**Background**

Technicians keep test gear, modems and small desktop units in 19-inch cabinets. These have no rack ears, and their plugs are at the back. The technicians need a pull-out shelf kit, 1 U high, that bolts to the four posts and brings the equipment out into the aisle. It is a mid-priced product: cost matters, but not ahead of a shelf that runs well.

**Goals**

- Carry 50 kg, spread over the shelf, when fully out. The front edge drops 15 mm at most.
- Offer a deck as wide as the opening allows, never under 380 mm wide by 350 mm deep.
- Bring the shelf's rear edge at least 80 mm in front of the posts.
- Stay shut and stay out by itself, and release with a pull or push of 15 to 50 N.
- Lift off from the front without tools, yet stay on with 50 kg on its rear edge or when pulled up at the front.
- Withstand a 250 N sideways push at mid-shelf, out and loaded.
- Last 20,000 strokes.
- Let air rise through at least 5% of the deck.

**Constraints**

- Posts to IEC 60297: 450 mm opening, 482.6 mm over the ears, holes 465.1 mm apart across and 31.75 mm apart in height, 44.45 mm per unit. They have 9.5 mm square holes for M6 cage nuts.
- Post edges turn back up to 15 mm along the opening.
- Cabinets measure 550 to 750 mm over the front and rear posts, at any value between.
- Kit mass under 6 kg.
- Indoors, -5 to 50 °C. The cabinet's M6 earth lead must reach the shelf.
- 10,000 kits a year, from a maker of sheet-metal hardware. The shelf itself gets no dedicated press tool, and left- and right-hand variants must be few.

## Design

**What the open shelf does to its supports**

The hard case is 50 kg with the shelf right out. I take 500 N, so 250 N a side. The rear edge must clear the posts by 80 mm, so even the smallest permitted shelf, 350 mm deep, travels 430 mm.

A two-member slide is the simple answer. In a 550 mm cabinet it can be about 520 mm long, which leaves 90 mm of overlap. The load then hangs 300 mm from the middle of that overlap: 75 N·m over 90 mm, or a pair of forces of about 830 N. Three members do better. With two stages of 250 mm, the outer row of balls is 210 mm long. For a 400 mm tray the load sits 305 mm ahead of the front ears and 422 mm from the middle of that row, so 105 N·m gives a pair of about 500 N. I take three members, with the fixed one 500 mm long.

Plain sliding strips would save the balls. But four such forces at a friction of 0.15 mean a pull of 300 N, and the brief allows 50 N. So the slide rolls on 3 mm balls, 22 in each outer row and 20 in each inner one. With stiff members the worst outer ball takes 105,500 × 105 / 88,550 + 250 / 22 = 136 N.

**Sharing out 450 mm**

The deck should be as wide as the opening allows, so the slides must be thin. From the cabinet's centre I stack half the tray (211 mm), 0.5 mm of play, an 11.55 mm slide and a 1.52 mm bracket. That makes 224.57 mm, and 0.43 mm a side remains.

Height is just as tight. The rear bracket wraps the slide and must stay within 1 U, so the slide is 40 mm high and the brackets 43.6 mm.

The middle member works hardest. At its first outer ball the moment is 250 N × 317 mm = 79 N·m. Its section modulus is about 570 mm³, so it sees about 140 MPa against 355 for S355. It is 1.52 mm sheet, as is the inner member; the outer member is 1.21 mm. All three are roll formed, since each keeps one section along its whole length, and then zinc plated.

The middle member has a rib raised 4.1 mm. This stiffens the thin section sideways and makes room for screw heads and rubber catches. The outer member's lips reach 0.7 mm over the middle member, so a side push cannot simply lift it out.

**Stops, catches and buffers**

Each stage ends where two pairs of steel wings meet edge on. The ball retainers still have 3 mm free at each end, so they take no blow. The outer retainers are acetal strips with snap-in pockets. The inner one is a thin galvanised channel that fits over the rib.

To hold the shelf out, a pressed dimple on the steel rides over a ridge on a rubber detent and drops into a seat 4 mm before the stop. The ridge is squeezed by 1.1 mm. A sprung lever would hold harder, but it adds pieces and needs a second hand. For holding shut, the inner member's legs squeeze a rubber bumper by 0.6 mm across. The middle member runs against the same bumper. It sits on a tab bent up from the outer member, with a dart pressed into the bend to stiffen it.

The catches alone would not hold a loaded shelf while the cabinet is moved: tilted by 10°, it pulls with 500 × sin 10° = 87 N. So a flat lock plate lies under the rack screws of each front ear, in slots that are open at the outer edge. With the shelf shut and these screws slackened, the plate slides 6 mm inward, over 4 mm of the inner member's flange, and is tightened there. At 44 N a side the flange sees at most 44 × 9 / 6.2 = 64 MPa, against 355. Jolts on the way are still to be tested.

**Hanging the tray without tools**

Screws through the tray's sides would need a driver, so the inner members carry upright hooks lanced from their webs. Plain hooks would let the tray tip with 500 N on its rear edge: that load lifts the front with 500 × 70 / 297 = 118 N. The front notches therefore have an undercut. The tray is hung on the front hooks with its rear held up and drawn 5 mm forward, so that a lip passes under each hook. The rear notches then drop on and lock it there.

In that load case each rear hook carries about 310 N. With the tray at the far side of its play, 310 × 2.7 / 5.0 plus direct tension gives about 180 MPa, against 355. A third pair of hooks lies behind this tray and is free for a deeper one. The hooks must point up on both sides, so the inner member is the one piece that comes in a left and a right hand.

The tray is 1.9 mm DC01, punched on a turret with one slot tool, folded on a brake and powder coated, so it needs no press tool of its own. Its corners stay open, and the load in the end folds passes through the sheet there, hence the thickness. Sixty slots of 5.5 × 32 mm open 6% of the deck. A masked 6.6 mm hole in the rear fold takes the earth lead.

**Reaching posts at any depth**

A set of holes in the rear bracket would give steps, and the brief asks for any value. So a long slot slides over two screws set 25 mm apart. For 250 mm of adjustment it is 275 mm between end centres, and both screws hold at every setting. The range is 522 to 772 mm.

At 750 mm the rear post holds the slide down with 250 × 305 / 750 = 102 N, which is 29 N·m at the screws. Two screws 25 mm apart would share that as about 1.2 kN each. The bracket's flanges embrace the slide and take the couple over a longer grip.

Both brackets are DC01 from progressive dies, and each is symmetric, so one piece serves both sides. The lock plates are blanked from the same sheet, and are symmetric too.

The slide screws are special. When the slide is shut, the rear detent lies over the rear heads with 1.69 mm above the web, so the head is 1.5 mm high. A square neck lets the nut be tightened with one spanner. Balls, serrated flange nuts, rack screws, washers and cage nuts are bought.

**Putting it together**

1. Grease the balls into the cage, and slide the middle member over it.
2. Button in the detents, and push in the inner member.
3. Lay on the loaded strips, and push on the outer member.
4. Bend each member's wings and tabs once it is fitted; bent earlier, they would bar the way. Press on the bumper.
5. Draw the slide out, insert the screws from inside, and add the brackets and nuts.
6. In the cabinet, clip in the cage nuts, screw on the ears with a lock plate on each front one, tighten the rear brackets and hook in the tray.

**Check against the brief**

- 50 kg fully out: to be tested. The middle member sees about 140 MPa against 355, and I estimate 110 MPa at the tray's open corners, against 140 for DC01. The worst ball contact is estimated at 2900 MPa, so the raceways will bed in at their ends.
- Front edge drop of 15 mm: to be tested. I estimate 10.5 mm, and 12.2 mm at the greatest depth.
- Deck: met, 422 × 400 mm outside and about 415 × 393 mm flat.
- Rear edge 80 mm clear: met, 97 mm ahead of the ears in the held position.
- Release at 15 to 50 N: to be tested. I estimate 37 N shut and 20 to 30 N out.
- Tool-free removal: met, the tray unhooks by hand.
- Staying on: the undercut lips hold it at the front, with about 60 N each and 60 × 5 / 4.1 = 73 MPa against 140. But 50 kg on the rear edge puts 250 N through each rear corner, where a spread load puts 125 N at most. That doubles my 110 MPa to about 220, so it is missed at the corners: they must be joined, say by riveted angles, before release.
- 250 N sideways, loaded: missed. I estimate that it holds 175 N and gives way near 200 N. This is the price of a slide under 12 mm thick; a narrower deck would leave room for a stiffer one. Before release the slide must be made thicker, and the tray narrower by up to (415 - 380) / 2 = 17.5 mm a side, until a test shows that it holds 250 N with a margin.
- 20,000 strokes: to be tested under load. S355 starts to yield under a ball at about 1.6 × 355 = 570 MPa, so it isn't shown that the bedding in comes to rest. If the play keeps growing, the raceways need a harder steel.
- Air: met, 6%.
- Rack interface: met, with 482.6 mm over the ears, 43.6 mm height and 449.1 mm over the brackets in the 450 mm opening, a thin margin of 0.43 mm a side.
- Post returns of 15 mm: met. The front nuts begin 17.6 mm behind the post face.
- Depth 550 to 750 mm: met, 522 to 772 mm.
- Mass: 5.4 kg with the present slide, which leaves 0.6 kg. The thicker slide must still be weighed against that.
- Temperature: to be tested on the rubber's holding forces.
- Earth lead: met for the connection, a bare 6.6 mm hole; the lead itself needs slack for the 500 mm stroke.
- No press tool for the shelf: met, it is turret punched and folded.
- Few handed variants: met, one pair.
- Cost: not costed.

Two more weak spots remain. A loaded shelf slammed at about 0.35 m/s is estimated to fold the bumper tabs. Before release it needs steel stops that halt the shelf, tested in a hard slam with 50 kg. And the nuts make each slide wider than the opening allows, so it must be put in from between the posts.

The changes still required before release are not in the model below yet: it has the thin slide and the 422 mm wide tray, and it lacks the joined corners and the steel stops against a slam.

design.py (build123d, millimetres) builds the pieces and their assembly, and ends with product, the parts list, where each made piece names the folder of its shop programs. Its other words: bodies: what moves as one, the first standing still; joins: how the copies of a body hold; joints: a tree, each at 0 in the pose drawn; holds_by: the pair that keeps a setting, or hand, or load; stops: copies that meet at the end of a range; couples: gears, screws, belts and cables; order: each copy with the way it comes from, and how far; show: about six seconds of the product at work; stands: false if it is held, hung or bolted down; mounted: what a wall, door or bench holds; bends: pressed aside as the other moves; part_of: the larger machine; carries: the load of its use; yearly: how many are made in a year; spec: the ratings, loads, sizes and flows of such a product; turn: leaves its place by turning; tools: tool points with their payload.

FILE: design.py
"""Pull-out 19-inch rack shelf, 1 U: a slotted tray hooked onto two three-member ball slides."""
from math import cos, radians, sin

from build123d import *


# Rack 19, IEC 60297, 1 U
RACK_U = 44.45
RACK_WIDTH = 482.6
RACK_COLUMNS = 465.1
RACK_HOLE_PITCH = 31.75
RACK_DEPTH, DEPTH_SPAN = 522, 250  # over the posts, and how much deeper the brackets reach
POST_T = 2
EAR_H = 43.6
EAR_HOLE, EAR_SLOT = 6.6, 9

# Tray
TRAY_W, TRAY_D, TRAY_H = 422, 400, 30
TRAY_T = 1.9  # 14 gauge, as the open corners carry the end folds
TRAY_R = 1.52
TRAY_LIP = 10  # returns of the front and rear folds
TRAY_RELIEF = 2  # the radius in each open corner
VENT_L, VENT_W, VENT_ANGLE, VENT_PITCH, VENT_COUNT = 32, 5.5, -45, 50, 8
NOTCHES = (24, 224, 324)
NOTCH_L, NOTCH_DEEP = 14, 6
UNDERCUT, UNDERCUT_H = 5, 2.4  # of the front notches: its lip passes under the hook and holds the tray down
SIDE_PLAY = 0.5  # a side, for the coat and the scatter of the folds
EARTH_HOLE, EARTH_X = 6.6, 180  # in the rear fold, left bare for the cabinet's M6 earth lead

# Slide. Its pieces lie with x along it from the front, y up its height and z from the outer web toward the tray.
SLIDE_H = 40  # so that the rear bracket round it stays within 1 U
OUTER_L, MIDDLE_L, INNER_L = 500, 482, 497
OUTER_T, RAIL_T = 1.21, 1.52  # 18 gauge outside, 16 gauge for the members that run out
OUTER_R, RAIL_R = 1, 1.25  # inside their bends
STAGE = 250  # travel of each moving member
DRAWN = 67
BALL = 3  # graded to each lot of raceways
RACE_R = BALL / 2 + 0.03
RACE_ANGLE, GROOVE_ANGLE, TIP_ANGLE = 20, 30, 35  # how far the raceways wrap the balls
INNER_TIP_ANGLE = 48  # further than the middle member's lip, so that no ball rides out over the inner member's edge
OUTER_DEEP, MIDDLE_LIP = 11, 2.2
OUTER_LIP = 2  # reaches over the middle member, and keeps it in under a push from the side
MIDDLE_Z = 1.5
RIB_W = 13.4
RIB_Z, RIB_ANGLE = 5.6, 75  # the deep rib stiffens the open slide sideways
FRONT_HOLES = (25, 75)
REAR_HOLES = (450, 475)
OUTER_HOLES = FRONT_HOLES + REAR_HOLES
SCREW_HOLE = 5.5
NECK_HOLE = 5.3  # square, so that the depth is set with one spanner while the heads are covered
ACCESS_HOLE = 9.5
SLIT = 1.6  # punched beside hooks and wings
STOP_L, STOP_Y, STOP_H = 10, 4.6, 2.6  # pull-out stops: pairs of wings that meet edge on
STOP_SET, STOP_GAP = 25, 0.4  # from a detent's seat, and under the rib
KEEPER_W, KEEPER_H = 2.5, 2  # tabs at the ends of the raceways, which keep the ball retainers in
REAR_TAB_W, REAR_TAB_H = 12, 7
DART_R = 3.5  # a gusset pressed into the rear tab's bend, under the bumper
REAR_GAP_W = 31  # the outer web is cut back round the rear tab
BARB, BARB_D, BARB_Z = 0.6, 3, 5.5  # notches in the rear tab
FLANGE_W, FLANGE_H = 16, 8.2
HOOKS = (NOTCHES[0], NOTCHES[2] - UNDERCUT, 424)
HOOK_W, HOOK_ROOT, HOOK_LEG = 13, -6, 5
HOOK_STEP = 1.5  # a flat seat under the tray's side, wherever that stands in its play
INNER_HOLES, INNER_HOLE = (12, 480), 4.5
INNER_NOTCH_L, INNER_NOTCH_W = 3, 10
DIMPLE_X = 305
DIMPLE_D, DIMPLE_SPREAD = 3, 1.25
DIMPLE_GAP = 1.2  # between a dimple and the rib
CAGE_T, CAGE_GAP, CAGE_RIM, CAGE_FORK_W = 0.46, 0.25, 1.2, 12.4
SEAT, SEAT_SET = 2.92, 0.4  # the cage's windows are smaller than the balls, and lie inside their middles
STRIP_W, STRIP_T, POCKET = 6, 1.4, 3.2
RETAINER_PLAY = 3  # at each end when the slide is right out, so that no retainer takes the blow
INNER_BALLS, INNER_PITCH = 20, 12
OUTER_BALLS, OUTER_PITCH = 22, 10
BUMPER_L, BUMPER_H, BUMPER_LEAD, BUMPER_EDGE, BUMPER_ARCH = 12, 8.5, 2, 0.8, 4
GRIP = 0.6  # across the bumper
DETENT_L, DETENT_W, DETENT_RIM, DETENT_SET = 30, 8, 1, 5
DETENT_FLOOR, DETENT_RIDGE, DETENT_CUSHION = 1.1, 2.3, 2.7  # heights over the rib
DETENT_SEAT, RIDGE_L, RIDGE_LEAD = 3, 1.5, 6  # the seat lies off the detent's middle, behind the ridge
BUTTON_H, BUTTON_BRIM = 0.9, 0.6
CUSHION = 4  # the last of each stage, from the detent's seat to the stops

# Brackets
BRACKET_T, BRACKET_R = 1.52, 0.8
FRONT_L, REAR_L, REAR_FLANGE = 81, 362, 11
CORNER_R = 2
LOCK_T, LOCK_W, LOCK_STEP = 1.52, 24, 2.5  # the lock plate's nose passes between the outer member's keepers
SCREW_D, SCREW_PITCH, SCREW_L, SCREW_HEAD_D, SCREW_HEAD_H, SCREW_EDGE = 5, 0.8, 10, 9, 1.5, 0.5  # M5
NECK_W, NECK_L = 5.1, 1
SOCKET, SOCKET_DEEP = 3, 2  # a key holds the screw in its hole while the nut is started
WASHER_T = 1.6

# The four rows of balls, and the sections that wrap them: (flat, bend angle, inside radius) from the middle of the web
RACE_COS, RACE_SIN = cos(radians(RACE_ANGLE)), sin(radians(RACE_ANGLE))
OUTER_BEND, RAIL_BEND = OUTER_R + OUTER_T, RAIL_R + RAIL_T
OUTER_ROW_Y = SLIDE_H / 2 - OUTER_T - RACE_R
OUTER_ROW_Z = MIDDLE_Z + RAIL_BEND + (RACE_R + RAIL_BEND) * RACE_SIN
INNER_ROW_Y = OUTER_ROW_Y - (2 * RACE_R + RAIL_T) * RACE_COS
INNER_ROW_Z = OUTER_ROW_Z + (2 * RACE_R + RAIL_T) * RACE_SIN
SLIDE_T = INNER_ROW_Z + RAIL_BEND + (RACE_R + RAIL_BEND) * RACE_SIN
INNER_Z, RIB_TOP = SLIDE_T - RAIL_T, RIB_Z + RAIL_T
GROOVE_Y, GROOVE_Z = ((RACE_R + OUTER_BEND) * part(radians(GROOVE_ANGLE)) for part in (cos, sin))
RIB_COS, RIB_SIN = cos(radians(RIB_ANGLE)), sin(radians(RIB_ANGLE))
RIB_WALL = (RIB_Z - MIDDLE_Z - (RAIL_R + RAIL_BEND) * (1 - RIB_COS)) / RIB_SIN
RIB_FOOT = RIB_W / 2 + (RAIL_R + RAIL_BEND) * RIB_SIN + RIB_WALL * RIB_COS
CAGE_Y, CAGE_Z = INNER_ROW_Y - SEAT_SET - CAGE_T, RIB_TOP + CAGE_GAP
CAGE_LEG = INNER_ROW_Z + SEAT / 2 + CAGE_RIM - (MIDDLE_Z + RAIL_T + CAGE_GAP + 2 * CAGE_T)
OUTER_SECTION = [(OUTER_ROW_Y + GROOVE_Y - OUTER_BEND - OUTER_R, 90, OUTER_R), (OUTER_ROW_Z - GROOVE_Z - OUTER_BEND, -GROOVE_ANGLE, OUTER_R),
                 (0, 2 * GROOVE_ANGLE, RACE_R), (0, -GROOVE_ANGLE, OUTER_R),
                 (OUTER_DEEP - OUTER_ROW_Z - GROOVE_Z - OUTER_BEND, 90, OUTER_R), (OUTER_LIP, 0, 0)]
MIDDLE_SECTION = [(RIB_W / 2, -RIB_ANGLE, RAIL_R), (RIB_WALL, RIB_ANGLE, RAIL_R),
                  (OUTER_ROW_Y - (RACE_R + RAIL_BEND) * RACE_COS - RIB_FOOT, 90 + RACE_ANGLE, RAIL_R),
                  (0, -2 * RACE_ANGLE, RACE_R), (0, RACE_ANGLE + TIP_ANGLE, RACE_R), (MIDDLE_LIP, 0, 0)]
INNER_SECTION = [(INNER_ROW_Y - (RACE_R + RAIL_BEND) * RACE_COS, 90 + RACE_ANGLE, RAIL_R), (0, -RACE_ANGLE - INNER_TIP_ANGLE, RACE_R)]
CAGE_SECTION = [(RIB_W / 2, -RIB_ANGLE, RAIL_BEND + CAGE_GAP), (RIB_WALL, RIB_ANGLE, RAIL_R - CAGE_GAP - CAGE_T),
                (CAGE_Y - CAGE_T - RIB_FOOT, 90, CAGE_T), (CAGE_LEG, 0, 0)]

# Places along the shut slide; those of the middle member count from its own front
MIDDLE_X = RAIL_T  # behind the inner member's flange
BUMPER_X = MIDDLE_X + MIDDLE_L
HELD = STAGE - CUSHION
STRIP_L = BUMPER_X - STAGE - 2 * RETAINER_PLAY
CAGE_L = INNER_L - MIDDLE_X - STAGE - 2 * RETAINER_PLAY
FRONT_SEAT, REAR_SEAT = DIMPLE_X - MIDDLE_X - HELD, MIDDLE_L - DETENT_SET - DETENT_L / 2 - DETENT_SEAT
DETENTS = (FRONT_SEAT - DETENT_SEAT, REAR_SEAT + DETENT_SEAT)
ACCESS_HOLES = [x + HELD - MIDDLE_X for x in FRONT_HOLES]
BUMP = Plane((MIDDLE_X + REAR_SEAT - HELD, 0, OUTER_T))
BUMP_H = RIB_Z - DIMPLE_GAP - OUTER_T
DIMPLE = Plane((DIMPLE_X, 0, INNER_Z), z_dir=(0, 0, -1))
DIMPLE_H = INNER_Z - RIB_TOP - DIMPLE_GAP
FRONT_STOP = (FRONT_SEAT + STOP_SET, RAIL_T, RAIL_R, STOP_H)  # place, sheet, bend radius, height
REAR_STOP = (REAR_SEAT - STOP_SET, RAIL_T, RAIL_R, STOP_H)
INNER_STOP = (MIDDLE_X + FRONT_STOP[0] + STOP_L + STAGE, RAIL_T, RAIL_R, INNER_Z - CAGE_Z - CAGE_T - CAGE_GAP)
OUTER_STOP = (MIDDLE_X + REAR_STOP[0] - STOP_L - STAGE, OUTER_T, OUTER_R, RIB_Z - STOP_GAP - OUTER_T)
CAGE_FORK_L = FRONT_STOP[0] + STOP_L / 2
REAR_TAB_ARC = radians(90) * (OUTER_R + OUTER_T / 2)
REAR_TAB_ROOT = OUTER_L - REAR_TAB_ARC - (REAR_TAB_H - OUTER_R)
REAR_TAB_X = REAR_TAB_ROOT + OUTER_R + OUTER_T / 2
DART = Plane((REAR_TAB_ROOT + OUTER_R, 0, OUTER_T), z_dir=(1, 0, 1))
BARB_Y = (REAR_TAB_W + BARB_D) / 2 - BARB
BARB_X = REAR_TAB_ROOT + REAR_TAB_ARC + BARB_Z - OUTER_BEND  # in the flat

# Brackets, hooks and tray in the rack
WEB_X = TRAY_W / 2 + SIDE_PLAY + SLIDE_T
AXIS_Z = RACK_U / 2
EAR_L = RACK_WIDTH / 2 - WEB_X
EAR_HOLE_Z = WEB_X - RACK_COLUMNS / 2
BRACKET_BEND = BRACKET_R + BRACKET_T
REAR_X = RACK_DEPTH + 2 * BRACKET_T - REAR_L
SLOT_FROM, SLOT_TO = REAR_HOLES[0] - REAR_X - DEPTH_SPAN, REAR_HOLES[1] - REAR_X
FRONT_SECTION = [(FRONT_L - BRACKET_BEND, 90, BRACKET_R), (EAR_L - BRACKET_BEND, 0, 0)]
EAR_SECTION = [(REAR_L - BRACKET_BEND, 90, BRACKET_R), (EAR_L - BRACKET_BEND, 0, 0)]
REAR_SECTION = [(EAR_H / 2 - BRACKET_BEND, 90, BRACKET_R), (REAR_FLANGE - BRACKET_BEND, 0, 0)]
REAR_FREE = BRACKET_BEND + 0.5  # relief between the flanges and the ear
TRAY_BEND = TRAY_R + TRAY_T
SIDE_SECTION = [(TRAY_W / 2 - TRAY_BEND, 90, TRAY_R), (TRAY_H - TRAY_BEND, 0, 0)]
END_SECTION = [(TRAY_D / 2 - TRAY_BEND, 90, TRAY_R), (TRAY_H - 2 * TRAY_BEND, 90, TRAY_R), (TRAY_LIP - TRAY_BEND, 0, 0)]
DECK_W, DECK_D = (size - 2 * (TRAY_BEND + TRAY_RELIEF) for size in (TRAY_W, TRAY_D))
HOOK_Z = AXIS_Z + HOOK_ROOT + RAIL_BEND
DECK_Z = HOOK_Z - NOTCH_DEEP + TRAY_H
BOTH = (1, -1)
UP = (Align.CENTER, Align.CENTER, Align.MIN)
DOWN = (Align.CENTER, Align.CENTER, Align.MAX)


def profile(steps, t):
    """The edge of a bent sheet that starts along x and lies between y = 0 and t."""
    with BuildSketch(mode=Mode.PRIVATE) as edge:
        with BuildLine():
            tips = []
            for face in (0, t):
                point, way = Vector(0, face), Vector(1, 0)
                for flat, angle, radius in steps:
                    if flat:
                        point = Line(point, point + way * flat) @ 1
                    if angle:
                        point = JernArc(point, way, radius + (t - face if angle > 0 else face), angle) @ 1
                        way = way.rotate(Axis.Z, angle)
                tips.append(point)
            Line(*tips)
            Line((0, 0), (0, t))
        make_face()
    return edge.sketch


def developed(steps, t, k=0.5):
    return sum(flat + radians(abs(angle)) * (radius + k * t) for flat, angle, radius in steps)


def facing(origin, along, toward):
    return Plane(origin, x_dir=along, z_dir=Vector(along).cross(Vector(toward)))


def channel(plane, half, t, length, both=False):
    with BuildPart(mode=Mode.PRIVATE) as rolled:
        with BuildSketch(plane):
            add(profile(half, t))
            mirror(about=Plane.YZ)
        extrude(amount=length, both=both)
    return rolled.part


def lanced(sheet, root, steps, t, width):
    """The sheet with its tongue at root bent by steps."""
    with BuildPart(mode=Mode.PRIVATE) as formed:
        add(sheet)
        with BuildSketch(root):
            with Locations((0, t / 2)):
                Rectangle(developed(steps, t) + 0.01, 3 * t, align=(Align.MIN, Align.CENTER))
        extrude(amount=width / 2, both=True, mode=Mode.SUBTRACT)
        with BuildSketch(root):
            add(profile(steps, t))
        extrude(amount=width / 2, both=True)
    return formed.part


def tab(radius, height):
    """A tongue bent up square, to stand so high over its sheet."""
    return [(0, 90, radius), (height - radius, 0, 0)]


def stop_outline(x, t, radius, height):
    """The H that is punched to free a stop's two wings."""
    root = STOP_Y + radius + t / 2
    quarter = [(STOP_L / 2, root - developed(tab(radius, height), t)), (STOP_L / 2, root), (STOP_L / 2 + SLIT, root)]
    return [(x + sx * u, sy * v) for sx in BOTH for sy in (-sx, sx) for u, v in quarter[::-sx * sy]]


def stop_punch(stop):
    with BuildPart(mode=Mode.PRIVATE) as punch:
        with BuildSketch():
            Polygon(*stop_outline(*stop), align=None)
        extrude(amount=SLIDE_T)
    return punch.part


def with_stop(member, stop, back, way):
    """The wings, bent up (1) or down (-1) from the web's back once the members are together."""
    x, t, radius, height = stop
    for side in BOTH:
        root = facing((x, side * (STOP_Y + radius + t / 2), back), (0, -side, 0), (0, 0, way))
        member = lanced(member, root, tab(radius, height), t, STOP_L)
    return member


def tongues(plane, half, t, length, row_y, row_z):
    """What is left of a notched end: a strip of each raceway."""
    with BuildPart(mode=Mode.PRIVATE) as end:
        add(channel(plane, half, t, length))
        with Locations((plane.origin.X, 0, row_z)):
            Box(2 * length, SLIDE_H, KEEPER_W, mode=Mode.INTERSECT)
            Box(2 * length, 2 * (row_y - BALL - t), KEEPER_W, mode=Mode.SUBTRACT)
    return end.part


def with_keepers(member, t, radius, end, way, row_y, row_z, outward):
    """The tongues, bent across the raceways once the balls are in."""
    for side in BOTH:
        root = facing((end, side * (row_y - outward * (RACE_R + t)), row_z), (way, 0, 0), (0, side * outward, 0))
        member = lanced(member, root, tab(radius, KEEPER_H), t, KEEPER_W)
    return member


def dimple(seat, height):
    return seat * Cone(DIMPLE_D / 2 + DIMPLE_SPREAD * height, DIMPLE_D / 2, height, align=UP, mode=Mode.PRIVATE)


def dart(radius):
    return DART * Cylinder(radius, 4 * DART_R, mode=Mode.PRIVATE)


def gusset():
    """What stands of the dart inside the rear tab's bend."""
    with BuildPart(mode=Mode.PRIVATE) as inside:
        add(dart(DART_R))
        with Locations(DART.origin):
            Box(REAR_TAB_H, REAR_TAB_W, REAR_TAB_H, align=(Align.MAX, Align.CENTER, Align.MIN), mode=Mode.INTERSECT)
    return inside.part


def pockets(length, count, pitch):
    return [length / 2 + (n - (count - 1) / 2) * pitch for n in range(count)]


INNER_PLACES, OUTER_PLACES = pockets(CAGE_L, INNER_BALLS, INNER_PITCH), pockets(STRIP_L, OUTER_BALLS, OUTER_PITCH)


def vents():
    """Middles of the slots: a square grid without its corners."""
    line = pockets(0, VENT_COUNT, VENT_PITCH)
    return [(x, y) for y in line for x in line if min(abs(x), abs(y)) < line[-1]]


def make_tray():
    with BuildPart() as tray:
        add(channel(facing((0, 0, 0), (1, 0, 0), (0, 0, -1)), SIDE_SECTION, TRAY_T, DECK_D / 2, both=True))
        add(channel(facing((0, 0, 0), (0, 1, 0), (0, 0, -1)), END_SECTION, TRAY_T, DECK_W / 2, both=True))
        corners = [Vector(sx * DECK_W / 2, sy * DECK_D / 2, -TRAY_T / 2) for sx in BOTH for sy in BOTH]
        fillet([tray.edges().sort_by_distance(corner)[0] for corner in corners], TRAY_RELIEF)
        with BuildSketch():
            with Locations(*vents()):
                SlotOverall(VENT_L, VENT_W, rotation=VENT_ANGLE)
        extrude(amount=-TRAY_T, mode=Mode.SUBTRACT)
        # The lower notches drop onto the hooks; the upper ones do when the tray hangs as a trough
        with Locations(*[(side * TRAY_W / 2, y - TRAY_D / 2, z) for side in BOTH for y in NOTCHES for z in (0, -TRAY_H)]):
            Box(2 * NOTCH_DEEP, NOTCH_L, 2 * NOTCH_DEEP, mode=Mode.SUBTRACT)
        # It is hung on the front hooks and drawn forward; the rear notches then drop on and lock it there
        levels = (UNDERCUT_H / 2 - NOTCH_DEEP, NOTCH_DEEP - UNDERCUT_H / 2 - TRAY_H)
        with Locations(*[(side * TRAY_W / 2, NOTCHES[0] + (NOTCH_L - TRAY_D) / 2, z) for side in BOTH for z in levels]):
            Box(2 * NOTCH_DEEP, 2 * UNDERCUT, UNDERCUT_H, mode=Mode.SUBTRACT)
        with Locations(Location((EARTH_X, TRAY_D / 2, -TRAY_H / 2), (-90, 0, 0))):
            Hole(EARTH_HOLE / 2, TRAY_T)
    return tray.part


OUTER_TONGUE, RAIL_TONGUE = developed(tab(OUTER_R, KEEPER_H), OUTER_T), developed(tab(RAIL_R, KEEPER_H), RAIL_T)


def outer_blank():
    with BuildPart() as outer:
        add(channel(Plane.YZ, OUTER_SECTION, OUTER_T, OUTER_L))
        add(tongues(Plane.YZ.offset(-OUTER_TONGUE), OUTER_SECTION, OUTER_T, OUTER_TONGUE, OUTER_ROW_Y, OUTER_ROW_Z))
        with Locations(*[(x, 0) for x in OUTER_HOLES]):
            Box(NECK_HOLE, NECK_HOLE, OUTER_T, align=UP, mode=Mode.SUBTRACT)
        with BuildSketch():
            with Locations((OUTER_L, 0)):
                Rectangle(2 * (OUTER_L - REAR_TAB_ROOT), REAR_GAP_W)
                Rectangle(OUTER_L, REAR_TAB_W, mode=Mode.SUBTRACT)
            with Locations(*[(BARB_X, side * BARB_Y) for side in BOTH]):
                Circle(BARB_D / 2)
        extrude(amount=OUTER_T, mode=Mode.SUBTRACT)
        add(stop_punch(OUTER_STOP), mode=Mode.SUBTRACT)
        add(dimple(BUMP, BUMP_H))  # the rear detent rides onto it
        add(dimple(BUMP.offset(-OUTER_T), BUMP_H), mode=Mode.SUBTRACT)
    return outer.part


def make_outer_member():
    closed = with_keepers(with_stop(outer_blank(), OUTER_STOP, 0, 1), OUTER_T, OUTER_R, 0, -1, OUTER_ROW_Y, OUTER_ROW_Z, -1)
    root = facing((REAR_TAB_ROOT, 0, 0), (1, 0, 0), (0, 0, 1))
    with BuildPart() as outer:
        add(lanced(closed, root, tab(OUTER_R, REAR_TAB_H), OUTER_T, REAR_TAB_W))  # carries the bumper
        with Locations(*[(REAR_TAB_X, side * BARB_Y, BARB_Z) for side in BOTH]):
            Cylinder(BARB_D / 2, 2 * OUTER_T, rotation=(0, 90, 0), mode=Mode.SUBTRACT)
        add(gusset())
        add(dart(DART_R - OUTER_T), mode=Mode.SUBTRACT)
    return outer.part

def middle_blank():
    front = Plane.YZ.shift_origin((0, 0, RIB_Z))
    with BuildPart() as middle:
        add(channel(front, MIDDLE_SECTION, RAIL_T, MIDDLE_L))
        add(tongues(front.offset(MIDDLE_L), MIDDLE_SECTION, RAIL_T, RAIL_TONGUE, OUTER_ROW_Y, OUTER_ROW_Z))
        with Locations(*[(x, 0) for x in ACCESS_HOLES]):
            Hole(ACCESS_HOLE / 2)  # over the front screws when the slide is held out
        with BuildSketch(Plane.XY.offset(RIB_Z)):
            with Locations(*[(x, 0) for x in DETENTS]):
                SlotOverall(DETENT_L - 2 * DETENT_RIM, DETENT_W - 2 * DETENT_RIM)
        extrude(amount=RAIL_T, mode=Mode.SUBTRACT)
        add([stop_punch(FRONT_STOP), stop_punch(REAR_STOP)], mode=Mode.SUBTRACT)
    return middle.part


def make_middle_member():
    stopped = with_stop(with_stop(middle_blank(), FRONT_STOP, RIB_Z, 1), REAR_STOP, RIB_TOP, -1)
    return with_keepers(stopped, RAIL_T, RAIL_R, MIDDLE_L, 1, OUTER_ROW_Y, OUTER_ROW_Z, 1)


FLANGE = tab(RAIL_R, FLANGE_H)
HOOK = [(0, 90, RAIL_R), (HOOK_STEP, -90, RAIL_R), (HOOK_LEG, 0, 0)]
FLANGE_FLAT, HOOK_FLAT = developed(FLANGE, RAIL_T), developed(HOOK, RAIL_T)

def hook_slits(hand):
    """From and to in x and in y; they free each hook's sides."""
    return [(x + side * HOOK_W / 2, x + side * (HOOK_W / 2 + SLIT), hand * HOOK_ROOT, hand * (HOOK_ROOT + HOOK_FLAT)) for x in HOOKS for side in BOTH]


def inner_blank(hand):
    front = facing((0, 0, SLIDE_T), (0, -1, 0), (0, 0, -1))
    with BuildPart() as inner:
        add(channel(front.offset(RAIL_BEND), INNER_SECTION, RAIL_T, INNER_L - RAIL_BEND))
        add(tongues(front.offset(INNER_L), INNER_SECTION, RAIL_T, RAIL_TONGUE, INNER_ROW_Y, INNER_ROW_Z))
        with Locations((RAIL_BEND, 0, SLIDE_T)):
            Box(FLANGE_FLAT, FLANGE_W, RAIL_T, align=(Align.MAX, Align.CENTER, Align.MAX))
        with Locations(*[(x, 0, SLIDE_T) for x in INNER_HOLES]):
            Hole(INNER_HOLE / 2)
        with Locations((INNER_L, 0, SLIDE_T)):
            Box(2 * INNER_NOTCH_L, INNER_NOTCH_W, RAIL_T, align=DOWN, mode=Mode.SUBTRACT)
        with Locations(*[((x0 + x1) / 2, (y0 + y1) / 2, SLIDE_T) for x0, x1, y0, y1 in hook_slits(hand)]):
            Box(SLIT, HOOK_FLAT, RAIL_T, align=DOWN, mode=Mode.SUBTRACT)
        add(stop_punch(INNER_STOP), mode=Mode.SUBTRACT)
        add(dimple(DIMPLE, DIMPLE_H))  # rides onto the front detent
        add(dimple(DIMPLE.offset(-RAIL_T), DIMPLE_H), mode=Mode.SUBTRACT)
    hooked = inner.part
    for x in HOOKS:
        hooked = lanced(hooked, facing((x, hand * HOOK_ROOT, INNER_Z), (0, hand, 0), (0, 0, 1)), HOOK, RAIL_T, HOOK_W)
    return hooked


def inner_member(hand):
    closed = with_keepers(with_stop(inner_blank(hand), INNER_STOP, SLIDE_T, -1), RAIL_T, RAIL_R, INNER_L, 1, INNER_ROW_Y, INNER_ROW_Z, 1)
    return lanced(closed, facing((RAIL_BEND, 0, SLIDE_T), (-1, 0, 0), (0, 0, -1)), FLANGE, RAIL_T, FLANGE_W)


def make_left_inner_member():
    return inner_member(1)


def make_right_inner_member():
    return inner_member(-1)


def make_ball_cage():
    """The balls are greased into its seats from outside; they can't drop through, and the middle member shuts them in."""
    with BuildPart() as cage:
        add(channel(Plane.YZ.shift_origin((0, 0, CAGE_Z)), CAGE_SECTION, CAGE_T, CAGE_L))
        with BuildSketch(*[Plane.XZ.offset(side * (CAGE_Y + CAGE_T / 2)) for side in BOTH]):
            with Locations(*[(x, INNER_ROW_Z) for x in INNER_PLACES]):
                Rectangle(SEAT, SEAT)
        extrude(amount=CAGE_T, both=True, mode=Mode.SUBTRACT)
        Box(2 * CAGE_FORK_L, CAGE_FORK_W, SLIDE_T, align=UP, mode=Mode.SUBTRACT)  # straddles the front detent and stop
    return cage.part


def make_ball_strip():
    """The balls snap into round pockets."""
    with BuildPart() as strip:
        Box(STRIP_L, STRIP_W, STRIP_T, align=(Align.MIN, Align.CENTER, Align.CENTER))
        with Locations(*[(x, 0) for x in OUTER_PLACES]):
            Sphere(POCKET / 2, mode=Mode.SUBTRACT)
    return strip.part


def make_bumper():
    width = 2 * (INNER_ROW_Y - RACE_R - RAIL_T) + GRIP  # the inner member's legs grip it and stay shut
    with BuildPart() as bumper:
        with BuildSketch() as plan:
            Rectangle(BUMPER_L, width, align=(Align.MIN, Align.CENTER))
            fillet(plan.vertices(), BUMPER_LEAD)
        extrude(amount=BUMPER_H)
        fillet(bumper.edges().group_by(Axis.Z)[-1], BUMPER_EDGE)
        with BuildSketch(Plane.YZ.offset(REAR_TAB_X - BUMPER_X)):  # slot for the tab
            Rectangle(REAR_TAB_W, REAR_TAB_H, align=(Align.CENTER, Align.MIN))
            with Locations(*[(side * BARB_Y, BARB_Z - OUTER_T) for side in BOTH]):
                Circle(BARB_D / 2, mode=Mode.SUBTRACT)
        extrude(amount=OUTER_T / 2, both=True, mode=Mode.SUBTRACT)
        add(Pos(-BUMPER_X, 0, -OUTER_T) * gusset(), mode=Mode.SUBTRACT)
        Cylinder(BUMPER_ARCH / 2, BUMPER_ARCH / 2, align=UP, mode=Mode.SUBTRACT)
    return bumper.part


def make_detent():
    """Buttoned into the rib. A dimple rides over its ridge and rests in the seat, which holds the tray out; the cushion brakes it before the stops."""
    end, rear, front = DETENT_L / 2, DETENT_SEAT + DIMPLE_D / 2, DETENT_SEAT - DIMPLE_D / 2
    ridge, ramp = rear + DIMPLE_SPREAD * (DETENT_RIDGE - DETENT_FLOOR), DIMPLE_SPREAD * (DETENT_CUSHION - DETENT_FLOOR)
    with BuildPart() as detent:
        for rim, start, height in ((0, 0, DETENT_CUSHION), (-DETENT_RIM, 0, -RAIL_T), (BUTTON_BRIM - DETENT_RIM, -RAIL_T, -BUTTON_H)):
            with BuildSketch(Plane.XY.offset(start)):
                SlotOverall(DETENT_L + 2 * rim, DETENT_W + 2 * rim)
            extrude(amount=height)
        chamfer(detent.edges().group_by(Axis.Z)[0], BUTTON_BRIM)
        with BuildSketch(Plane.XZ):
            Polygon((-end, DETENT_FLOOR), (ramp - end, DETENT_CUSHION), (front - ramp, DETENT_CUSHION), (front, DETENT_FLOOR), (rear, DETENT_FLOOR),
                    (ridge, DETENT_RIDGE), (ridge + RIDGE_L, DETENT_RIDGE), (ridge + RIDGE_L + RIDGE_LEAD, DETENT_FLOOR),
                    (end, DETENT_FLOOR), (end, SLIDE_T), (-end, SLIDE_T), align=None)
        extrude(amount=DETENT_W, both=True, mode=Mode.SUBTRACT)
    return detent.part


def ear_holes():
    return [(side * RACK_HOLE_PITCH / 2, EAR_HOLE_Z) for side in BOTH]  # rack 19


def make_front_bracket():
    with BuildPart() as bracket:
        with BuildSketch(facing((FRONT_L, 0, 0), (-1, 0, 0), (0, 0, -1))):
            add(profile(FRONT_SECTION, BRACKET_T))
        extrude(amount=EAR_H / 2, both=True)
        fillet(bracket.edges().filter_by(Axis.X).group_by(Axis.Z)[0] + bracket.edges().filter_by(Axis.Z).group_by(Axis.X)[-1], CORNER_R)
        with Locations(*[(x, 0) for x in FRONT_HOLES]):
            Hole(SCREW_HOLE / 2)
        with BuildSketch(Plane.YZ):
            with Locations(*ear_holes()):
                SlotOverall(EAR_SLOT, EAR_HOLE, rotation=90)
        extrude(amount=BRACKET_T, mode=Mode.SUBTRACT)
    return bracket.part


def make_lock_plate():
    """Lies on a front ear. With the rack screws slack it slides inward, over the flange of the shut inner member."""
    with BuildPart() as plate:
        with BuildSketch(Plane.YZ) as outline:
            with Locations((0, -LOCK_STEP)):
                Rectangle(EAR_H, EAR_L - LOCK_STEP, align=(Align.CENTER, Align.MAX))
            fillet(outline.vertices().group_by(Axis.Y)[0], CORNER_R)
            Rectangle(LOCK_W, 2 * LOCK_STEP, align=(Align.CENTER, Align.MAX))
            with Locations(*ear_holes()):
                Circle(EAR_HOLE / 2, mode=Mode.SUBTRACT)
                Rectangle(EAR_HOLE, EAR_L, align=(Align.CENTER, Align.MAX), mode=Mode.SUBTRACT)
        extrude(amount=-LOCK_T)
    return plate.part


def make_rear_bracket():
    with BuildPart() as bracket:
        add(channel(Plane.YZ.shift_origin((0, 0, -BRACKET_T)), REAR_SECTION, BRACKET_T, REAR_L - REAR_FREE))
        with BuildSketch(facing((0, 0, 0), (1, 0, 0), (0, 0, -1))):
            add(profile(EAR_SECTION, BRACKET_T))
        extrude(amount=EAR_H / 2 - REAR_FREE, both=True)
        with BuildSketch(Plane.YZ.offset(REAR_L)) as ear:
            with Locations((0, -REAR_FREE)):
                Rectangle(EAR_H, EAR_L - REAR_FREE, align=(Align.CENTER, Align.MAX))
            fillet(ear.vertices().group_by(Axis.Y)[0], CORNER_R)
        extrude(amount=-BRACKET_T)
        with BuildSketch(Plane.YZ.offset(REAR_L)):
            with Locations(*ear_holes()):
                SlotOverall(EAR_SLOT, EAR_HOLE, rotation=90)
        extrude(amount=-BRACKET_T, mode=Mode.SUBTRACT)
        with BuildSketch():
            with Locations(((SLOT_FROM + SLOT_TO) / 2, 0)):
                SlotCenterToCenter(SLOT_TO - SLOT_FROM, SCREW_HOLE)
        extrude(amount=-BRACKET_T, mode=Mode.SUBTRACT)
    return bracket.part


def ball_row(places):
    with BuildPart() as row:
        with Locations(*[(x, 0) for x in places]):
            Sphere(BALL / 2)
    return row.part


def make_outer_balls():
    return ball_row(OUTER_PLACES)


def make_inner_balls():
    return ball_row(INNER_PLACES)


def make_slide_screw():
    """No standard bolt has a square neck and a head that passes under the rear detent."""
    with BuildPart() as screw:
        Cylinder(SCREW_HEAD_D / 2, SCREW_HEAD_H, align=UP)
        Cylinder(SCREW_D / 2, SCREW_L, align=DOWN)
        ends = screw.edges().group_by(Axis.Z)
        chamfer(ends[0] + ends[-1], SCREW_EDGE)
        Box(NECK_W, NECK_W, NECK_L, align=DOWN)
        with BuildSketch(Plane.XY.offset(SCREW_HEAD_H)):
            RegularPolygon(SOCKET / 2, 6, major_radius=False)
        extrude(amount=-SOCKET_DEEP, mode=Mode.SUBTRACT)
    return screw.part


def make_flange_nut():
    with BuildPart() as nut:  # DIN 6923 M5
        with BuildSketch():
            RegularPolygon(4, 6, major_radius=False)
        extrude(amount=5)
        Cylinder(5.9, 1, align=UP)
        with Locations((0, 0, 1)):
            Cone(5.9, 4, 0.8, align=UP)
        Hole(SCREW_D / 2)
    return nut.part


def make_rack_screw():
    with BuildPart() as screw:  # ISO 7045 M6 x 16
        Cylinder(6, 4.6, align=UP)
        fillet(screw.edges().group_by(Axis.Z)[-1], 2.5)
        Cylinder(3, 16, align=DOWN)
        chamfer(screw.edges().group_by(Axis.Z)[0], 0.6)
        with BuildSketch(Plane.XY.offset(4.6)):
            Rectangle(6.8, 1.2)
            Rectangle(1.2, 6.8)
        extrude(amount=-3, mode=Mode.SUBTRACT)
    return screw.part


def make_washer():
    with BuildPart() as washer:
        Cylinder(6, WASHER_T, align=UP)
        Hole(3.2)
    return washer.part


def make_cage_nut():
    with BuildPart() as nut:  # M6, for the 9.5 square holes of rack 19
        with Locations((0, 0, POST_T)):
            Box(13, 12, 6, align=UP)
        fillet(nut.edges().filter_by(Axis.Y), 1)
        with BuildSketch(Plane.XZ):
            Polygon((4.2, POST_T), (4.2, 0), (6, 0), (6, 0.5), (4.7, 0.5), (4.7, POST_T), align=None)  # the cage's claws
            mirror(about=Plane.YZ)
        extrude(amount=4, both=True)
        Hole(3)
    return nut.part


# Left and right slide, and the places of their pieces
SIDES = [Plane((-side * WEB_X, 0, AXIS_Z), x_dir=(0, 1, 0), z_dir=(side, 0, 0)).location for side in BOTH]
MIDDLE_AT = MIDDLE_X - DRAWN
INNER_AT = -2 * DRAWN
STRIP_AT = RETAINER_PLAY + (STAGE - DRAWN) / 2
CAGE_AT = MIDDLE_AT + STRIP_AT
DETENTS_AT = (Pos(MIDDLE_AT + DETENTS[0], 0, RIB_TOP), Pos(MIDDLE_AT + DETENTS[1], 0, RIB_Z) * Rot(0, 180, 0))
SCREWS = [side * Pos(x, 0) for side in SIDES for x in OUTER_HOLES]
EARS = [side * Pos(x, y, z) * Rot(0, turn, 0)  # z points out of the rack, from the ear's outer face
        for x, turn in ((0, -90), (REAR_X + REAR_L, 90)) for side in SIDES for y, z in ear_holes()]
HEADS = [place * Pos(0, 0, LOCK_T if n < 4 else 0) for n, place in enumerate(EARS)]  # the front washers lie on the lock plates

if __name__ == "__main__":
    outer, middle, cage, strip = make_outer_member(), make_middle_member(), make_ball_cage(), make_ball_strip()
    outer_balls, inner_balls = make_outer_balls(), make_inner_balls()
    bumper, detent, front, rear = make_bumper(), make_detent(), make_front_bracket(), make_rear_bracket()
    lock = make_lock_plate()
    screw, nut, rack_screw, washer, cage_nut = make_slide_screw(), make_flange_nut(), make_rack_screw(), make_washer(), make_cage_nut()
    strips = [side * Pos(STRIP_AT, row * OUTER_ROW_Y, OUTER_ROW_Z) * Rot(90, 0, 0) for side in SIDES for row in BOTH]
    rows = [side * Pos(CAGE_AT, row * INNER_ROW_Y, INNER_ROW_Z) for side in SIDES for row in BOTH]
    assembly = Compound(children=[
        *[side * outer for side in SIDES],  # Outer member
        *[side * Pos(MIDDLE_AT, 0) * middle for side in SIDES],  # Middle member
        SIDES[0] * Pos(INNER_AT, 0) * make_left_inner_member(),  # Left inner member-1
        SIDES[1] * Pos(INNER_AT, 0) * make_right_inner_member(),  # Right inner member-1
        *[place * strip for place in strips],  # Ball strip
        *[place * outer_balls for place in strips],  # Outer balls
        *[side * Pos(CAGE_AT, 0) * cage for side in SIDES],  # Ball cage
        *[place * inner_balls for place in rows],  # Inner balls
        *[side * Pos(BUMPER_X, 0, OUTER_T) * bumper for side in SIDES],  # Bumper
        *[side * place * detent for side in SIDES for place in DETENTS_AT],  # Detent
        *[side * front for side in SIDES],  # Front bracket
        *[side * lock for side in SIDES],  # Lock plate
        *[side * Pos(REAR_X, 0) * rear for side in SIDES],  # Rear bracket
        *[place * Pos(0, 0, OUTER_T) * screw for place in SCREWS],  # Slide screw
        *[place * Pos(0, 0, -BRACKET_T) * Rot(180, 0, 0) * nut for place in SCREWS],  # Flange nut
        *[place * washer for place in HEADS],  # Washer
        *[place * Pos(0, 0, WASHER_T) * rack_screw for place in HEADS],  # Rack screw
        *[place * Pos(0, 0, -BRACKET_T) * Rot(180, 0, 0) * cage_nut for place in EARS],  # Cage nut
        Pos(0, INNER_AT - UNDERCUT + TRAY_D / 2, DECK_Z) * make_tray(),  # Tray-1
    ])


def copies(piece, count, first=1):
    return [f"{piece}-{n}" for n in range(first, first + count)]


INNERS = ["Left inner member-1", "Right inner member-1"]


def slide_steps(n):
    """Pushes the members of the left (0) or right (1) slide over their balls, draws it out and bolts its brackets on."""
    side = BOTH[n]
    inward, outward, rearward, forward = [side, 0, 0], [-side, 0, 0], [0, 1, 0], [0, -1, 0]
    middle, cage, detents = f"Middle member-{n + 1}", f"Ball cage-{n + 1}", copies("Detent", 2, 2 * n + 1)
    strips, outer_rows, inner_rows = (copies(piece, 2, 2 * n + 1) for piece in ("Ball strip", "Outer balls", "Inner balls"))

    def laid(pair):
        return [{"put": [copy], "from": [0, 0, side * row], "travel": 10} for copy, row in zip(pair, BOTH)]

    def drawn(distance, *moved):
        return {copy: [0, -distance, 0] for copy in moved}

    held = HELD - DRAWN
    held_out = (drawn(held / 2, *strips, *outer_rows) | drawn(held, middle, *detents)
                | drawn(1.5 * held, cage, *inner_rows) | drawn(2 * held, INNERS[n]))
    loaded = [{"group": strip, "steps": [{"put": [strip]}, step]} for strip, step in zip(strips, laid(outer_rows))]
    return [{"put": [cage]}, *laid(inner_rows),
            {"put": [middle], "from": rearward, "travel": CAGE_L + 10, "aside": drawn(OUT / 2, cage, *inner_rows)},
            {"put": detents[:1], "from": inward, "travel": 15}, {"put": detents[1:], "from": outward, "travel": 15},
            {"put": [INNERS[n]], "from": forward, "travel": OUTER_L, "aside": drawn(-OUT / 2 - RETAINER_PLAY, cage, *inner_rows)},
            *loaded, *laid([f"@{strip}" for strip in strips]),
            {"put": [f"Outer member-{n + 1}"], "from": rearward, "travel": OUTER_L - DRAWN},
            {"put": [f"Bumper-{n + 1}"], "from": inward, "travel": 15},
            {"put": copies("Slide screw", 4, 4 * n + 1), "from": inward, "travel": 25, "aside": held_out},
            {"put": [f"Front bracket-{n + 1}", f"Rear bracket-{n + 1}"], "from": outward, "travel": 25},
            {"put": copies("Flange nut", 4, 4 * n + 1), "from": outward, "travel": 15}]


def ear_steps(first, way):
    nuts = [{"put": copies("Cage nut", 2, first + 2 * n), "path": [[0, -5 * way, 0], [-30 * side, 0, 0]]} for n, side in enumerate(BOTH)]
    return nuts + [{"put": copies(piece, 4, first), "from": [0, way, 0], "travel": 20} for piece in ("Washer", "Rack screw")]


def rail(folder):
    return {"folder": folder, "material": "structural steel S355", "finish": "zinc steel", "set": True}


def balls(count):
    return {"bought": f"hardened steel balls {BALL}, a row of {count}", "material": "bearing steel 100Cr6", "finish": "chrome"}


def thread(male, d, pitch, start, end):
    return [{"male": male, "d": d, "pitch": pitch, "from": [0, 0, start], "to": [0, 0, end]}]


def sliding(body, on, share=1):
    return {"name": body, "type": "slide", "on": on, "moves": body, "at": [0, 0, AXIS_Z], "axis": [0, -1, 0], "range": [share * SHUT, share * OUT]}


def rolled(body, drive, *between):
    """Rolling balls take their retainer half as far as the member that runs on them."""
    return {"follows": body, "drive": drive, "ratio": 0.5, "friction": True, "between": between}


MIDDLES, CAGES = ["left middle", "right middle"], ["left cage", "right cage"]
STRIPS = ["upper left strip", "lower left strip", "lower right strip", "upper right strip"]
SHUT, OUT = -DRAWN, STAGE - DRAWN
SLOT_PLAY = (SCREW_HOLE - SCREW_D) / 2
DEPTHS = [-SLOT_PLAY, DEPTH_SPAN + SLOT_PLAY]
TILT = 1.5  # the tray's rear is held up so far while its front is hooked in

product = {
    "name": "Pull-out 19-inch rack shelf, 1 U",
    "yearly": 10000,
    "part_of": "19-inch rack",

    "pieces": {
        "Tray": {"folder": "tray", "material": "steel DC01", "finish": "#cbcdcb paint"},
        "Outer member": rail("outer_member"),
        "Middle member": rail("middle_member"),
        "Left inner member": rail("left_inner_member"),
        "Right inner member": rail("right_inner_member"),
        "Ball cage": {"folder": "ball_cage", "material": "galvanised steel DX51D", "finish": "zinc steel"},
        "Ball strip": {"folder": "ball_strip", "material": "acetal (POM)", "finish": "black plastic"},
        "Bumper": {"folder": "bumper", "material": "rubber NBR", "finish": "black rubber"},
        "Detent": {"folder": "detent", "material": "rubber NBR", "finish": "black rubber"},
        "Front bracket": {"folder": "front_bracket", "material": "steel DC01", "finish": "zinc steel"},
        "Lock plate": {"folder": "lock_plate", "material": "steel DC01", "finish": "zinc steel"},
        "Rear bracket": {"folder": "rear_bracket", "material": "steel DC01", "finish": "zinc steel"},
        "Outer balls": balls(OUTER_BALLS),
        "Inner balls": balls(INNER_BALLS),
        "Slide screw": {"folder": "slide_screw", "material": "bolt steel 23MnB4", "finish": "zinc steel",
                        "threads": thread(True, SCREW_D, SCREW_PITCH, -NECK_L - SCREW_PITCH, -SCREW_L)},
        "Flange nut": {"bought": "serrated flange nut M5, class 8, zinc plated, DIN 6923", "material": "steel, class 8",
                       "finish": "zinc steel", "grams": 2.1, "threads": thread(False, SCREW_D, SCREW_PITCH, 0, 5)},
        "Rack screw": {"bought": "ISO7045 M6x16", "finish": "zinc steel"},
        "Washer": {"bought": "NYLON M6", "finish": "black plastic"},
        "Cage nut": {"bought": "cage nut M6 for 9.5 square holes, zinc plated", "material": "steel", "finish": "zinc steel",
                     "grams": 5, "threads": thread(False, 6, 1, POST_T, POST_T + 6)},
    },
    "bodies": {
        "frame": copies("Outer member", 2),
        # each rear bracket is set on its own, and the cage nuts stay in the posts
        "rear brackets": copies("Rear bracket", 2) + copies("Washer", 4, 5) + copies("Rack screw", 4, 5) + copies("Cage nut", 4, 5),
        **{body: [f"Middle member-{n}", *copies("Detent", 2, 2 * n - 1)] for n, body in enumerate(MIDDLES, 1)},
        **{body: [f"Ball cage-{n}", *copies("Inner balls", 2, 2 * n - 1)] for n, body in enumerate(CAGES, 1)},
        **{body: [f"Ball strip-{n}", f"Outer balls-{n}"] for n, body in enumerate(STRIPS, 1)},
        "shelf": ["Tray-1", *INNERS],
    },
    "joins": [["Tray-1", inner, "rests"] for inner in INNERS]
    + [[f"Bumper-{n}", f"Outer member-{n}", "snap"] for n in (1, 2)]
    + [[f"Detent-{n}", f"Middle member-{(n + 1) // 2}", "snap"] for n in (1, 2, 3, 4)]
    + [[f"Outer balls-{n}", f"Ball strip-{n}", "snap"] for n in (1, 2, 3, 4)],
    "joints": [
        *[sliding(middle, "frame") for middle in MIDDLES],
        sliding("shelf", "left middle"),  # it runs on both middle members
        *[sliding(strip, "frame", 0.5) for strip in STRIPS],
        *[sliding(cage, middle, 0.5) for cage, middle in zip(CAGES, MIDDLES)],
        {"name": "depth", "type": "slide", "on": "frame", "moves": "rear brackets", "at": [0, RACK_DEPTH, AXIS_Z], "axis": [0, 1, 0],
         "range": DEPTHS, "holds_by": ["Flange nut-3", "Rear bracket-1"]},  # two nuts clamp each bracket
    ],

    "couples": [
        *[rolled(strip, MIDDLES[(n - 1) // 2], f"Outer balls-{n}", f"Middle member-{(n + 1) // 2}") for n, strip in enumerate(STRIPS, 1)],
        *[rolled(cage, "shelf", f"Inner balls-{2 * n}", INNERS[n - 1]) for n, cage in enumerate(CAGES, 1)],
        # nothing gears the middle members: each is dragged along by its inner member, and may lead or lag
        {"follows": "right middle", "drive": "left middle", "ratio": 1, "friction": True, "between": ["Middle member-2", INNERS[1]]},
    ],
    "stops": [  # the right slide has the same
        {"joint": "left middle", "at": SHUT, "between": ["Middle member-1", "Bumper-1"]},
        {"joint": "left middle", "at": OUT, "between": ["Middle member-1", "Outer member-1"]},
        {"joint": "shelf", "at": SHUT, "between": [INNERS[0], "Middle member-1"]},
        {"joint": "shelf", "at": OUT, "between": [INNERS[0], "Middle member-1"]},
        {"joint": "depth", "at": DEPTHS[0], "between": ["Rear bracket-1", "Slide screw-4"]},
        {"joint": "depth", "at": DEPTHS[1], "between": ["Rear bracket-1", "Slide screw-3"]},
    ],
    "bends": [pair for n, inner in enumerate(INNERS, 1) for pair in (
        [f"Bumper-{n}", inner], [f"Detent-{2 * n - 1}", inner], [f"Detent-{2 * n}", f"Outer member-{n}"])],
    "order": [
        {"group": "left slide", "steps": slide_steps(0)}, {"put": ["@left slide"]},
        {"group": "right slide", "steps": slide_steps(1)}, {"put": ["@right slide"], "from": [-1, 0, 0], "travel": 60},
        {"put": copies("Lock plate", 2), "from": [0, -1, 0], "travel": 20},
        *ear_steps(1, -1), *ear_steps(5, 1),  # in a rack the cage nuts are clipped into the posts first
        {"put": ["Tray-1"], "turn": {"at": [0, INNER_AT + HOOKS[0] - HOOK_W / 2, HOOK_Z], "axis": [1, 0, 0], "angle": TILT},
         "path": [[0, UNDERCUT, UNDERCUT * sin(radians(TILT))], [0, 0, 50]]},
    ],
    "show": [{"move": {"left middle": end, "shelf": end}, "seconds": 3} for end in (OUT, SHUT)],
    "stands": False,
    "mounted": copies("Front bracket", 2) + copies("Rear bracket", 2),
    "carries": [{"on": ["Tray-1"], "newtons": 500}],
    "spec": {
        # each rail goes in from between the posts, so its nuts lie behind their flanges and never pass the opening
        "mates": [["Front bracket-1", "rack 19 rail"]],
        # the tray is pulled from the bumpers' grip to the stops, raised at the rear and unhooked; the slides take eight rack screws
        "swap": {"pull": [0, -1, 0], "grip": "Tray-1", "tools": False},
        "rated_kg": 50,
        "grams": 5440,
    },
}
